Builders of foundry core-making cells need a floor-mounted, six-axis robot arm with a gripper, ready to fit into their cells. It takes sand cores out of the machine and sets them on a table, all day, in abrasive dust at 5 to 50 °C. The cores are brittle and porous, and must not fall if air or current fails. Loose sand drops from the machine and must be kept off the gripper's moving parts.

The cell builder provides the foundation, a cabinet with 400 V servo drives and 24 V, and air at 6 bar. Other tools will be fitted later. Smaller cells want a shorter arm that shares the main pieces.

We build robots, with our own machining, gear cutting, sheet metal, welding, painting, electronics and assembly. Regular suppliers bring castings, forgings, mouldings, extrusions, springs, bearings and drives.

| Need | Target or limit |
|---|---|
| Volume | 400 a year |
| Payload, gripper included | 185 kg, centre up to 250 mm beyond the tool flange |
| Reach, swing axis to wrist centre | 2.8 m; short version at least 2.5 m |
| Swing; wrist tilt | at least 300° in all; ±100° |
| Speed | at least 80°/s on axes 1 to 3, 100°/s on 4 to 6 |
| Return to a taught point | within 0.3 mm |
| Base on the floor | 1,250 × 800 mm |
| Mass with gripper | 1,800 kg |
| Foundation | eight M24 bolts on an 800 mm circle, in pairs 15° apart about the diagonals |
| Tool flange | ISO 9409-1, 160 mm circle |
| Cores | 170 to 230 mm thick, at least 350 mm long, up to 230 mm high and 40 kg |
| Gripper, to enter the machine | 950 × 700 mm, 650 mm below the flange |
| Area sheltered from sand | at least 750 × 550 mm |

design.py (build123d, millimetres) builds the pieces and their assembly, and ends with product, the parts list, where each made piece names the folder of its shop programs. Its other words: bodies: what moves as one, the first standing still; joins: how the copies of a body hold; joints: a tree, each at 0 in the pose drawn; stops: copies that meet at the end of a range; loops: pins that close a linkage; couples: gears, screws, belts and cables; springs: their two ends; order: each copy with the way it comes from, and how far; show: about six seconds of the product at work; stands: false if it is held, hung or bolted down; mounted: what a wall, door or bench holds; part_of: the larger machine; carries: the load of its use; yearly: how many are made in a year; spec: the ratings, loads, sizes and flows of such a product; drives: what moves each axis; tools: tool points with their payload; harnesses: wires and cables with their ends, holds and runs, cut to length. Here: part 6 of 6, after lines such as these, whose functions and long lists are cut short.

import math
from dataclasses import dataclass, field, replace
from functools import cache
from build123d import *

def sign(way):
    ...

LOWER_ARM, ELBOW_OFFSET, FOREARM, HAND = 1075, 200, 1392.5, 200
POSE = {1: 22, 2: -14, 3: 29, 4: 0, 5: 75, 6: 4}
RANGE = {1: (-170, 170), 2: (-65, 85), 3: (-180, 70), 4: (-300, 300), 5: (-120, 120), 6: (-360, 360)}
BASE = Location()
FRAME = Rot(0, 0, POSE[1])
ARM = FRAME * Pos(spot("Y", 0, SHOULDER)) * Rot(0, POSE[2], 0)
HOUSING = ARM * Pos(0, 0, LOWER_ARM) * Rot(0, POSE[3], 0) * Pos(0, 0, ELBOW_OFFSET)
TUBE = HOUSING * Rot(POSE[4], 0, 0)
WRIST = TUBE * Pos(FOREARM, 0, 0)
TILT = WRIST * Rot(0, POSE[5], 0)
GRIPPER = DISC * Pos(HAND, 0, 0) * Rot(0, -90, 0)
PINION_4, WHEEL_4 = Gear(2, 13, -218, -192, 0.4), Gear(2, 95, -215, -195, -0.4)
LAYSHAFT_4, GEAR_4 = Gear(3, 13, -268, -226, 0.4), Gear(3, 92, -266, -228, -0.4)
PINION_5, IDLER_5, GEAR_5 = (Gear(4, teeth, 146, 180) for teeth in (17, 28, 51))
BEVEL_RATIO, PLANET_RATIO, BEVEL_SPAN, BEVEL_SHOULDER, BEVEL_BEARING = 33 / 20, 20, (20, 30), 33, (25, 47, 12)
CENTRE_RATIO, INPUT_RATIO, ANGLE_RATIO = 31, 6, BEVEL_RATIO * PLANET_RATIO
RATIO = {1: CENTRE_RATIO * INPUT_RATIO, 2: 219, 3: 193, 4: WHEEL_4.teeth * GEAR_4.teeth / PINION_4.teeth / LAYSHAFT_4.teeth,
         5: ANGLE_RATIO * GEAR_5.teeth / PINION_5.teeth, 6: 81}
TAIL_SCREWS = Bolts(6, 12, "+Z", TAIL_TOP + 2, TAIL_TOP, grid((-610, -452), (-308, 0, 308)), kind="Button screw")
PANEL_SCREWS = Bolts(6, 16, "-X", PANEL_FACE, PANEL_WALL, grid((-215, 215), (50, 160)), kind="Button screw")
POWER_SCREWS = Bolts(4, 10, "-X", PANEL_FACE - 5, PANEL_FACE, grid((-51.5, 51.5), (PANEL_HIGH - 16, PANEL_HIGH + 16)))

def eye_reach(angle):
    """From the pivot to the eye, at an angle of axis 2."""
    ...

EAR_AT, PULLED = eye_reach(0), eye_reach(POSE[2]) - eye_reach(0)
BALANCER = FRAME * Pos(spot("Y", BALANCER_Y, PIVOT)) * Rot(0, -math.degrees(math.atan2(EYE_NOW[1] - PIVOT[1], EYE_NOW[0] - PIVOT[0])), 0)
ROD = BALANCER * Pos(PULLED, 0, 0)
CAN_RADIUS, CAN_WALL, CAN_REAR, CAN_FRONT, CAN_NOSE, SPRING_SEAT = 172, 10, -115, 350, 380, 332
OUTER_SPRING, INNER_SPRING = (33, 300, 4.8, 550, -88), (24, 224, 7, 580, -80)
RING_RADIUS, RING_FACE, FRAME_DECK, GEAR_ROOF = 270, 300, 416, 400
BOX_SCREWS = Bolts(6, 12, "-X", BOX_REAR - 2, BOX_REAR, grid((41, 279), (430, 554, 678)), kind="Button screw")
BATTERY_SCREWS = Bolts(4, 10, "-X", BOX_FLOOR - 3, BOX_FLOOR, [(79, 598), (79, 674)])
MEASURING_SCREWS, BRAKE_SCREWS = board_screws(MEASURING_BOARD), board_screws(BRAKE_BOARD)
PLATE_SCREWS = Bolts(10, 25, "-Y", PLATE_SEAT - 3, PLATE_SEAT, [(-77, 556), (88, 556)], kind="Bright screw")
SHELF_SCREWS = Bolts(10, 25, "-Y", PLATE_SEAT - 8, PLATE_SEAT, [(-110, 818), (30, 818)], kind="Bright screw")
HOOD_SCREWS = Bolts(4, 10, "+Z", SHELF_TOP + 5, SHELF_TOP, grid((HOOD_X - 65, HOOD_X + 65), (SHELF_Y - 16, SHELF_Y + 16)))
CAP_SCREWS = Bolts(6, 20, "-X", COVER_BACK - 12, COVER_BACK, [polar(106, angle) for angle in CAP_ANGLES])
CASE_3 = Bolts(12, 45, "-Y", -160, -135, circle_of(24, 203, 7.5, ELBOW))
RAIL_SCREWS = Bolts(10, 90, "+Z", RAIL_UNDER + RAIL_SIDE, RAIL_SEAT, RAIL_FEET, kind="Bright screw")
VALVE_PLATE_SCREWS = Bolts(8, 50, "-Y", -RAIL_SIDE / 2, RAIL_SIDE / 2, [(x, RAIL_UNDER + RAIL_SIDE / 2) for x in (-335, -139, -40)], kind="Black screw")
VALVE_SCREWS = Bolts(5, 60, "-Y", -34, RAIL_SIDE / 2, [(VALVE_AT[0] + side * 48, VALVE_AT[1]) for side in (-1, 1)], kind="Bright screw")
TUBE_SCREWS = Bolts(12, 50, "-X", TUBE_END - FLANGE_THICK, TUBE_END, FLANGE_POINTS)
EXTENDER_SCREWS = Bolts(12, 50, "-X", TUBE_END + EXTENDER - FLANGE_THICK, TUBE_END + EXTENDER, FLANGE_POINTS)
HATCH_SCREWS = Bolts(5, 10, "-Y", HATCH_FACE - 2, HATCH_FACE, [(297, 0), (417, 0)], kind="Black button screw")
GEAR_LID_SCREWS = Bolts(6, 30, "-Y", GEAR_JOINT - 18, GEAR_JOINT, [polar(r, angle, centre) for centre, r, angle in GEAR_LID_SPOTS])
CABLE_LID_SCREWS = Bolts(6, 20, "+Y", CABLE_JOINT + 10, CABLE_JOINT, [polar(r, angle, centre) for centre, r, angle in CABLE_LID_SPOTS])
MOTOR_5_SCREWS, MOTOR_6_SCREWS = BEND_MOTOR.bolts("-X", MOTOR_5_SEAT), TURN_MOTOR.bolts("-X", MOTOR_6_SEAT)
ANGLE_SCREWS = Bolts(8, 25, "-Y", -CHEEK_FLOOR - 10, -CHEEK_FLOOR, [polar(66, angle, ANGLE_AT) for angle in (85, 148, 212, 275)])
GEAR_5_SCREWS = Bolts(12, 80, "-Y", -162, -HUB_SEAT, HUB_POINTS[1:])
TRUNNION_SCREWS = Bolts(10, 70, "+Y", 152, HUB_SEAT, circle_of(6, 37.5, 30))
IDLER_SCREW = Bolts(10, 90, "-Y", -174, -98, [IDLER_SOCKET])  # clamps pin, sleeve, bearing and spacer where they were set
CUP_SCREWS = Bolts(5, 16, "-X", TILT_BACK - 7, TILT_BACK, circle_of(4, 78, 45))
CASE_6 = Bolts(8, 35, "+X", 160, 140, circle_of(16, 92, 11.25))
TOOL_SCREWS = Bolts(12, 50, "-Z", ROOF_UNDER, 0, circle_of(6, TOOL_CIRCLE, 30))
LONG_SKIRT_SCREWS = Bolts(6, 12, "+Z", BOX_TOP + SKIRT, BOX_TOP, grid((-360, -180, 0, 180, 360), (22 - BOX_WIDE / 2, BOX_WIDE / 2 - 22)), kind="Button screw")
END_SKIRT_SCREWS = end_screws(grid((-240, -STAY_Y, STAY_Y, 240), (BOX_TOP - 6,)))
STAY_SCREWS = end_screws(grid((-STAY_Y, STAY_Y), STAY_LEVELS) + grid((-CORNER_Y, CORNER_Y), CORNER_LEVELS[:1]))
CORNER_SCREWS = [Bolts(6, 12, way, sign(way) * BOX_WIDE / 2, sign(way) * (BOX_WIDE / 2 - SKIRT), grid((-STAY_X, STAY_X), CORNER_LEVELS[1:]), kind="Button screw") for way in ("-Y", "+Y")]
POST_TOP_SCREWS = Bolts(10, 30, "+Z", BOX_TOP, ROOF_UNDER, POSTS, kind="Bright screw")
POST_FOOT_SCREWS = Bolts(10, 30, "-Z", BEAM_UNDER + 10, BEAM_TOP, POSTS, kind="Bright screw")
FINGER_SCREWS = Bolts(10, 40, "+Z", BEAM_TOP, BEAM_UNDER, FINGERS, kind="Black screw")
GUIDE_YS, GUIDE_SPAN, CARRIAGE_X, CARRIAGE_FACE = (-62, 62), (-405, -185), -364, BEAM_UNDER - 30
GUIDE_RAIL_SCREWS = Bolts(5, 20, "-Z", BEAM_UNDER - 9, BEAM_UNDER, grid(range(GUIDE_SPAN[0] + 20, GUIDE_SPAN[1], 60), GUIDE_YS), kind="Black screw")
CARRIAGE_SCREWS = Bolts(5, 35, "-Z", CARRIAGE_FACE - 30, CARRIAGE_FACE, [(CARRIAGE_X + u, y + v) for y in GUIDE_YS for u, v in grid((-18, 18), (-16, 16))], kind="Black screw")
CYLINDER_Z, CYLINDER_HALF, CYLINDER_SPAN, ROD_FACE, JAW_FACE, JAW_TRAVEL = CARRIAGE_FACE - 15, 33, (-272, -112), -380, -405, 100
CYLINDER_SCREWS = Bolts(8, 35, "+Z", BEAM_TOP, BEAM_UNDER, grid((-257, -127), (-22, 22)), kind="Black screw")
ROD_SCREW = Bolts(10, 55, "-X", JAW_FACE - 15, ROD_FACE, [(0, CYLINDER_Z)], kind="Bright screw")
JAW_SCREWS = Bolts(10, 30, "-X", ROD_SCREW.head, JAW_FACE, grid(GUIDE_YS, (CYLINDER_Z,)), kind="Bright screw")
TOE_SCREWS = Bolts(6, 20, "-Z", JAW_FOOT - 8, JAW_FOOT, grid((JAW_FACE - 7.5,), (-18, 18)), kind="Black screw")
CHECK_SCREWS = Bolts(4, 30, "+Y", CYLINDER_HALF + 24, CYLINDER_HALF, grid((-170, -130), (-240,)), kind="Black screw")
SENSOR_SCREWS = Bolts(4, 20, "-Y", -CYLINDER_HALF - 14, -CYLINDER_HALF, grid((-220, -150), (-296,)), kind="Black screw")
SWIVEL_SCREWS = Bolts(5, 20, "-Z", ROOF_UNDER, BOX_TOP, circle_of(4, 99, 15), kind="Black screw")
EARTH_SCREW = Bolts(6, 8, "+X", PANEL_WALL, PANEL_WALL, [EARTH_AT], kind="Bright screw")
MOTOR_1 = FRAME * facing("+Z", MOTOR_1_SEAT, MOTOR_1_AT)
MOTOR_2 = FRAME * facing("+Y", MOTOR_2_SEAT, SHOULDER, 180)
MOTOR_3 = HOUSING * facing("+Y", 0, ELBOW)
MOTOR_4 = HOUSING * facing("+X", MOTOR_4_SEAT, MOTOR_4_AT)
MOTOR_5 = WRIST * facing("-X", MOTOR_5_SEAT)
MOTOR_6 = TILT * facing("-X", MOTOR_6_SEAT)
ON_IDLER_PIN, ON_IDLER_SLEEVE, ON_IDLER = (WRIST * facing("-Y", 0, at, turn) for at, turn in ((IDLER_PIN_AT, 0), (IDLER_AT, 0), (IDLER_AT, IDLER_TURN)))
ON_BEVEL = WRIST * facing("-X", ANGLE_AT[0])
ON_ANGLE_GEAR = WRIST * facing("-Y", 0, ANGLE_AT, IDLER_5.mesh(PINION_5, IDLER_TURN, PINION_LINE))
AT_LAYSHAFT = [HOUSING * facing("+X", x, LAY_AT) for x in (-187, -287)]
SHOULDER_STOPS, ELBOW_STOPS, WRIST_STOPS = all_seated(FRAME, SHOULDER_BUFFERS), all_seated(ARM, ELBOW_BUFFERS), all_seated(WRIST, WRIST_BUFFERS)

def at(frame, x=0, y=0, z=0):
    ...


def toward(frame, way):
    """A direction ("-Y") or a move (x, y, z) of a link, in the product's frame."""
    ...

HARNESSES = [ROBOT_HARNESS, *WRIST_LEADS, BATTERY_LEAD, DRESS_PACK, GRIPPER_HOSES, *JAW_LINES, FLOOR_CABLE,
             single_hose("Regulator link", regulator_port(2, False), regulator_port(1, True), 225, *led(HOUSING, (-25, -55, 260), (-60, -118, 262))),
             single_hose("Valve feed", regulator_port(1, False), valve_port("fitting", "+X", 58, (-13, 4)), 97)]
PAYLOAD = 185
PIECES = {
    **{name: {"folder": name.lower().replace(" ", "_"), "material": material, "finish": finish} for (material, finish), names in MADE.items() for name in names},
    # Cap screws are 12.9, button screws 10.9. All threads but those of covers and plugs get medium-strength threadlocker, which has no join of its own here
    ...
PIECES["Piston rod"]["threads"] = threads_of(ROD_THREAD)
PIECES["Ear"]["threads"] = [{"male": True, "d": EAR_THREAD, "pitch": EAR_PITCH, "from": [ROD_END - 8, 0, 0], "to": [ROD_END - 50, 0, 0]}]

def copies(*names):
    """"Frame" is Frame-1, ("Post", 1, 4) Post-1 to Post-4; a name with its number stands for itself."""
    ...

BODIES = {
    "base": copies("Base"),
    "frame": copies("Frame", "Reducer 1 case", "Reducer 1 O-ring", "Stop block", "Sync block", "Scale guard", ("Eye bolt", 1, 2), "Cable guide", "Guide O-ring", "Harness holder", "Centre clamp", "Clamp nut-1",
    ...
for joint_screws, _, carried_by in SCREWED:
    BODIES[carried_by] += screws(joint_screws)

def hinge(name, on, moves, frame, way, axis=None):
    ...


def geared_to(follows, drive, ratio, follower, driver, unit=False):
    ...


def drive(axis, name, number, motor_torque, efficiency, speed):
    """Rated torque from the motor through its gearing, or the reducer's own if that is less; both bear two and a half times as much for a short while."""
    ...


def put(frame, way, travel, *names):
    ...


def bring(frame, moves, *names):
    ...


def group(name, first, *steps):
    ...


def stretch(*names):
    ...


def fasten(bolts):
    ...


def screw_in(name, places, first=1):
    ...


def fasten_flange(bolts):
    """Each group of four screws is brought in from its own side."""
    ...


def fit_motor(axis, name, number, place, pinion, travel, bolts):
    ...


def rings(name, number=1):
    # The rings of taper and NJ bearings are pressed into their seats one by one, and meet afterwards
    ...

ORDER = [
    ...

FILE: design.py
    group("idler", ["Idler"], put(WRIST, "-Y", 40, *rings("Idler")), put(WRIST, "-Y", 40, "Idler sleeve"), put(WRIST, "-Y", 100, "Idler pin"), put(WRIST, "+Y", 70, "Idler spacer")),
    group("gear 5", ["Gear 5"], put(TILT, "+Y", 20, "Hub dowel"), stretch("Hub O-ring")), group("trunnion", ["Trunnion"], stretch("Hub O-ring-2")),
    group("wrist", ["Wrist housing"], *screw_in("Wrist buffer", WRIST_STOPS),
          *[put(WRIST, way, 80, *names) for k, way in ((1, "-Y"), (2, "+Y")) for names in ([f"Tilt seal-{k}"], rings("Tilt", k))],
          put(WRIST, "+X", 300, "@tilt"), put(WRIST, "-Y", 100, "@gear 5"), fasten(GEAR_5_SCREWS), put(WRIST, "+Y", 100, "@trunnion"), fasten(TRUNNION_SCREWS),
          put(WRIST, "+Y", 40, "Trunnion seal"), put(WRIST, "-Y", 220, "@angle gear"), fasten(ANGLE_SCREWS), put(WRIST, "-Y", 110, "@idler"), fasten(IDLER_SCREW),
          *fit_motor(5, "Motor 5", 1, MOTOR_5, "Angle gear coupling", 260, MOTOR_5_SCREWS),
          put(WRIST, "-Y", 40, "Lid gasket"), put(WRIST, "-Y", 40, "Gear lid"), fasten(GEAR_LID_SCREWS), put(WRIST, "-Y", 20, ("Oil plug", 8, 9)),
          put(WRIST, "+Y", 50, "Wrist clamp-2", ("Lead clamp", 1, 2)), put(WRIST, "-X", 20, "Flange dowel-2"), put(WRIST, "-X", 130, "Extender"), *fasten_flange(EXTENDER_SCREWS)),
    put(TUBE, "+X", 50, "@wrist"), *fasten_flange(TUBE_SCREWS),
    group("connector plate", ["Connector plate"], put(BASE, "-X", 30, "Power socket"), fasten(POWER_SCREWS), put(BASE, "-X", 60, ("Signal socket", 1, 2), "Air coupling-1"),
          put(BASE, "+X", 60, ("Panel nut", 1, 3)), fasten(EARTH_SCREW)),
    put(BASE, "-X", 130, "@connector plate"), fasten(PANEL_SCREWS),
    put(FRAME, "-X", 100, ("Short pillar", 1, 4), ("Long pillar", 1, 4), "Battery"), fasten(BATTERY_SCREWS),
    put(FRAME, "-X", 100, "Measuring board"), fasten(MEASURING_SCREWS), put(FRAME, "-X", 100, "Brake board"), fasten(BRAKE_SCREWS),
    put(ARM, "-Y", 50, "Arm plate"), fasten(PLATE_SCREWS),
    group("connector bracket", ["Connector bracket"], put(ARM, "+Z", 150, "Connector housing", "Air coupling-2", "Bracket grommet"), fasten(HOOD_SCREWS), put(ARM, "-Z", 50, "Panel nut-4")),
    put(ARM, "-Y", 50, "@connector bracket"), fasten(SHELF_SCREWS), put(ARM, "+Z", 30, "Connector hood"),
    # The harness is pulled in here, then the covers are shut
    put(BASE, "+Z", 20, "Tail cover"), fasten(TAIL_SCREWS), group("box cover", ["Box cover"], put(FRAME, "+X", 20, "Box gasket")), put(FRAME, "-X", 20, "@box cover"), fasten(BOX_SCREWS),
    put(HOUSING, "-Z", 30, "Cap blank"), put(HOUSING, "-X", 30, "Cap gland"), put(HOUSING, "-X", 120, "Cable cap"), fasten(CAP_SCREWS),
    group("hatch", ["Hatch"], put(TUBE, "+Y", 20, "Hatch gasket")), put(TUBE, "-Y", 20, "@hatch"), fasten(HATCH_SCREWS),
    put(WRIST, "+Y", 30, "Cable lid gasket"), put(WRIST, "+Y", 30, "Cable lid"), fasten(CABLE_LID_SCREWS), put(WRIST, "+Y", 20, "Conduit clamp"),
    group("motor 6 cover", ["Motor 6 cover"], stretch("Cover O-ring")), put(TILT, "-X", 100, "@motor 6 cover"), fasten(CUP_SCREWS),
    put(HOUSING, "+Z", 20, ("Rail spacer", 1, 2)), put(HOUSING, "+Z", 20, "Hose rail"), fasten(RAIL_SCREWS),
    put(HOUSING, "-Y", 20, "Small clamp"), put(HOUSING, "+Z", 20, ("Dress clamp", 3, 5)), put(HOUSING, "+Y", 20, "Valve plate"), fasten(VALVE_PLATE_SCREWS),
    put(HOUSING, "-Y", 60, "Valve block"), fasten(VALVE_SCREWS), put(HOUSING, "-Y", 60, ("Regulator", 1, 2)), bring(HOUSING, [(12, 0, 0), (0, 0, 80)], ("Gauge", 1, 2)),
    group("jaws", ["Jaw beam"], put(GRIPPER, "+Z", 20, ("Post", 1, 4)), fasten(POST_FOOT_SCREWS),
          put(GRIPPER, "-Z", 20, ("Finger holder", 1, 2)), fasten(FINGER_SCREWS), put(GRIPPER, "-Z", 50, ("Finger", 1, 2)),
          *[put(GRIPPER, "-Z", 20, f"Guide rail-{k}") for k in (1, 2)], fasten(GUIDE_RAIL_SCREWS), put(GRIPPER, "-X", 90, ("Carriage", 1, 2)),
          group("cylinder", ["Cylinder body", "Cylinder rod"], put(GRIPPER, "+Y", 20, "Check valve"), fasten(CHECK_SCREWS), put(GRIPPER, "-Y", 20, "Jaw sensor"), fasten(SENSOR_SCREWS)),
          put(GRIPPER, "-Z", 90, "@cylinder"), fasten(CYLINDER_SCREWS), put(GRIPPER, "-Z", 50, "Jaw holder"), fasten(CARRIAGE_SCREWS),
          put(GRIPPER, "-X", 20, "Jaw"), fasten(JAW_SCREWS), fasten(ROD_SCREW), put(GRIPPER, "+X", 20, "Jaw pad"), put(GRIPPER, "-Z", 20, "Jaw toe"), fasten(TOE_SCREWS)),
    group("gripper", ["Gripper roof"], put(GRIPPER, "-Z", 20, "@jaws"), fasten(POST_TOP_SCREWS), put(GRIPPER, "+Z", 30, "Swivel rotor", "Swivel stator"), fasten(SWIVEL_SCREWS),
          put(GRIPPER, "-Y", 50, "Long skirt-1"), put(GRIPPER, "+Y", 50, "Long skirt-2"), fasten(LONG_SKIRT_SCREWS),
          *[step for k, bolts in enumerate(END_SKIRT_SCREWS, 1) for step in (
              group(f"end skirt {k}", [("Notched skirt", "End skirt")[k - 1]], put(GRIPPER, (-sign(bolts.way), 0, 0), 20, *[(name, 2 * k - 1, 2 * k) for name in ("Corner block", "Skirt stay")]), fasten(STAY_SCREWS[k - 1])),
              put(GRIPPER, bolts.way, 40, f"@end skirt {k}"), fasten(bolts))],
          *map(fasten, CORNER_SCREWS)),
    put(GRIPPER, "-Z", 30, "Tool dowel"), put(GRIPPER, "-Z", 30, "Adapter"), put(GRIPPER, "-Z", 70, "@gripper"), fasten(TOOL_SCREWS)]

product = {
    "name": "Six-axis machine tending robot, 185 kg at 2.8 m, with core gripper",
    "yearly": 400,
    "pieces": PIECES,
    "bodies": BODIES,
    # Gears are shrunk on hot and Pinion 4 is set in frozen, so that no force goes through a motor's bearings
    "joins": [*[[*copies(a, b), "press"] for a, b in (
        ("Stop pin", "Base"), *[(f"Reducer {k} input gear", f"Main motor rotor-{k}") for k in (1, 2, 3)], ("Pinion 4", "Motor 4 rotor"),
        ("Angle gear coupling", "Motor 5 rotor"), ("Reducer 6 input gear", "Motor 6 rotor"), ("Wheel 4", "Layshaft"), ("Gear 4", "Tube shaft"), ("Pinion 5", "Angle gear shaft"),
        ("Support bearing outer", "Lower arm"), ("Ear bearing outer", "Ear"), ("Rod bush", "Guide sleeve"), ("Rod wiper", "Guide sleeve"),
        *[(f"Pivot {part}-{k}", f"Pivot bracket-{k}") for part in ("bush", "seal", "cap") for k in (1, 2)],
        *[pair for k in (1, 2) for pair in ((f"Layshaft bearing inner-{k}", "Layshaft"), (f"Tilt bearing outer-{k}", "Wrist housing"),
                                            (f"Tilt seal-{k}", "Wrist housing"), (f"Finger-{k}", f"Finger holder-{k}"))],
        ("Layshaft bearing outer-1", "Arm housing"), ("Trunnion seal", "Wrist housing"), ("Tilt bearing inner-1", "Gear 5"), ("Tilt bearing inner-2", "Trunnion"),
        ("Front bearing inner", "Tube shaft"), ("Front bearing outer", "Arm housing"), ("Rear bearing inner", "Tube shaft"), ("Rear bearing outer", "Arm housing"),
        ("Centre seal", "Reducer 1 carrier"), ("Front seal", "Arm housing"), ("Rear seal", "Gear cover"), ("Idler bearing inner", "Idler sleeve"), ("Idler bearing outer", "Idler"),
        ("Hub dowel", "Gear 5"), ("Flange dowel-1", "Tube shaft"), ("Flange dowel-2", "Wrist housing"), ("Cover dowel-1", "Arm housing"), ("Cover dowel-2", "Arm housing"), ("Tool dowel", "Tool disc"))],
        ["Jaw pad-1", "Jaw-1", "glue"], ["Box gasket-1", "Box cover-1", "glue"], ["Cap gasket-1", "Gear cover-1", "glue"], ["Hatch gasket-1", "Hatch-1", "glue"]],
    "joints": [
        hinge("axis 1", "base", "frame", Pos(0, 0, RING_FACE), "+Z", 1), hinge("axis 2", "frame", "lower arm", ARM, "+Y", 2),
        hinge("axis 3", "lower arm", "arm housing", HOUSING * Pos(0, CASE_3.head, -ELBOW_OFFSET), "+Y", 3), hinge("axis 4", "arm housing", "forearm", HOUSING, "+X", 4),
        hinge("axis 5", "forearm", "tilt", WRIST, "+Y", 5), hinge("axis 6", "tilt", "tool", TILT * Pos(CASE_6.joint, 0, 0), "+X", 6),
        hinge("centre gear", "base", "centre gear", Pos(0, 0, 340), "+Z"), hinge("motor 1", "frame", "rotor 1", MOTOR_1, "+Z"),
        hinge("motor 2", "frame", "rotor 2", MOTOR_2, "+Z"), hinge("motor 3", "arm housing", "rotor 3", MOTOR_3, "+Z"),
        hinge("layshaft", "arm housing", "layshaft", AT_LAYSHAFT[0], "+Z"), hinge("motor 4", "arm housing", "rotor 4", MOTOR_4, "+Z"),
        hinge("idler", "forearm", "idler", ON_IDLER * Pos(0, 0, 162), "-Z"), hinge("angle shaft", "forearm", "angle shaft", ON_ANGLE_GEAR * Pos(0, 0, 100), "-Z"),
        hinge("bevel wheel", "forearm", "bevel wheel", ON_ANGLE_GEAR * Pos(0, 0, 34), "-Z"), hinge("bevel pinion", "forearm", "bevel pinion", ON_BEVEL, "-Z"),
        hinge("motor 5", "forearm", "rotor 5", MOTOR_5, "-Z"), hinge("motor 6", "tilt", "rotor 6", MOTOR_6, "-Z"),
        hinge("balancer swing", "frame", "balancer", BALANCER, "+Y"),
        {"name": "balancer stroke", "type": "slide", "on": "balancer", "moves": "rod", "at": at(BALANCER, CAN_FRONT), "axis": toward(BALANCER, "+X"),
         "range": [-PULLED - 1, eye_reach(RANGE[2][1]) - eye_reach(POSE[2]) + 1]},
        {"name": "jaw", "type": "slide", "on": "tool", "moves": "jaw", "at": at(GRIPPER, CARRIAGE_X, 0, CYLINDER_Z), "axis": toward(GRIPPER, "+X"), "range": [0, JAW_TRAVEL]}],
    # The ranges are the controller's. One degree past them axis 1 meets its stop pin, and axes 2, 3 and 5 their buffers
    "stops": [{"joint": "jaw", "at": end, "between": ["Cylinder rod-1", "Cylinder body-1"]} for end in (0, JAW_TRAVEL)],
    # The ear's spherical bearing can also tilt a little
    "loops": [{"between": ["rod", "lower arm"], "at": at(ROD, EAR_AT), "axis": toward(ARM, "+Y")}],
    "springs": [{"copy": f"{name} spring-1", "from": ["balancer", at(BALANCER, SPRING_SEAT)], "to": ["rod", at(ROD, spring[4])]} for name, spring in (("Outer", OUTER_SPRING), ("Inner", INNER_SPRING))],
    "couples": [
        geared_to("centre gear", "axis 1", 1 - CENTRE_RATIO, "Reducer 1 centre gear", "Reducer 1 case", True),
        geared_to("motor 1", "centre gear", RATIO[1] / (1 - CENTRE_RATIO), "Reducer 1 input gear", "Reducer 1 centre gear", True),
        geared_to("motor 2", "axis 2", RATIO[2], "Reducer 2 input gear", "Reducer 2 carrier", True),
        geared_to("motor 3", "axis 3", -RATIO[3], "Reducer 3 input gear", "Reducer 3 carrier", True),
        geared_to("layshaft", "axis 4", -GEAR_4.teeth / LAYSHAFT_4.teeth, "Layshaft", "Gear 4"),
        geared_to("motor 4", "layshaft", -WHEEL_4.teeth / PINION_4.teeth, "Pinion 4", "Wheel 4"),
        geared_to("idler", "axis 5", -GEAR_5.teeth / IDLER_5.teeth, "Idler", "Gear 5"),
        geared_to("angle shaft", "idler", -IDLER_5.teeth / PINION_5.teeth, "Pinion 5", "Idler"),
        geared_to("bevel wheel", "angle shaft", PLANET_RATIO, "Angle gear wheel", "Angle gear shaft", True),
        geared_to("bevel pinion", "bevel wheel", -BEVEL_RATIO, "Angle gear pinion", "Angle gear wheel", True),
        geared_to("motor 5", "bevel pinion", 1, "Angle gear coupling", "Angle gear pinion", True),
        geared_to("motor 6", "axis 6", RATIO[6], "Reducer 6 input gear", "Reducer 6 carrier", True)],

    # Of the 12.9 kN m that arm and payload put on axis 2 at full reach, the balancer carries 8.5. The drive holds most near 35 degrees:
    # 6.0, or 6.5 with the load's centre 300 beyond the flange
    "drives": [drive(1, "Main motor", 1, 36, 0.85, 100), drive(2, "Main motor", 2, 36, 0.85, 90), drive(3, "Main motor", 3, 36, 0.85, 90),
               drive(4, "Motor 4", 1, 25, 0.96, 170), drive(5, "Motor 5", 1, 14, 0.87, 120), drive(6, "Motor 6", 1, 9, 0.85, 190),
               {"joint": "jaw", "by": ["Cylinder body-1", "Cylinder rod-1"], "rated": 840, "peak": 990, "speed": 200}],
    # The 185 kg include the gripper, and their centre may lie beyond the flange
    "tools": [{"on": "Tool disc-1", "at": at(GRIPPER), "payload_kg": PAYLOAD}],
    "carries": [{"on": ["Tool disc-1"], "newtons": round(9.81 * PAYLOAD)}],
    "harnesses": HARNESSES,
    "order": ORDER,
    "show": [{"move": {"axis 1": 68, "axis 2": -8, "axis 3": -6, "axis 4": 18, "axis 6": -40}, "seconds": 1.4},
             {"move": {"axis 2": 42, "axis 3": -44, "axis 4": 0, "axis 5": 2, "axis 6": -4}, "seconds": 1.2},
             {"move": {"jaw": 80}, "seconds": 0.5},
             {"move": {"axis 2": 0, "axis 3": -22, "axis 5": 22, "axis 6": 30}, "seconds": 1.1},
             {"move": {"axis 1": 0, "axis 2": 8, "axis 3": -2, "axis 5": -6, "axis 6": 0}, "seconds": 1.4},
             {"move": {"jaw": 0}, "seconds": 0.5},
             {"move": {"axis 2": 0, "axis 3": 0, "axis 5": 0}, "seconds": 0.6}],
    "stands": False,
    "mounted": ["Base-1"],
    "part_of": "core-making cell, into whose foundation the eight bolts go",
    "spec": {"grams": 1405000 + 60000, "mates": [["Tool disc-1", "PCD 160"]]}}
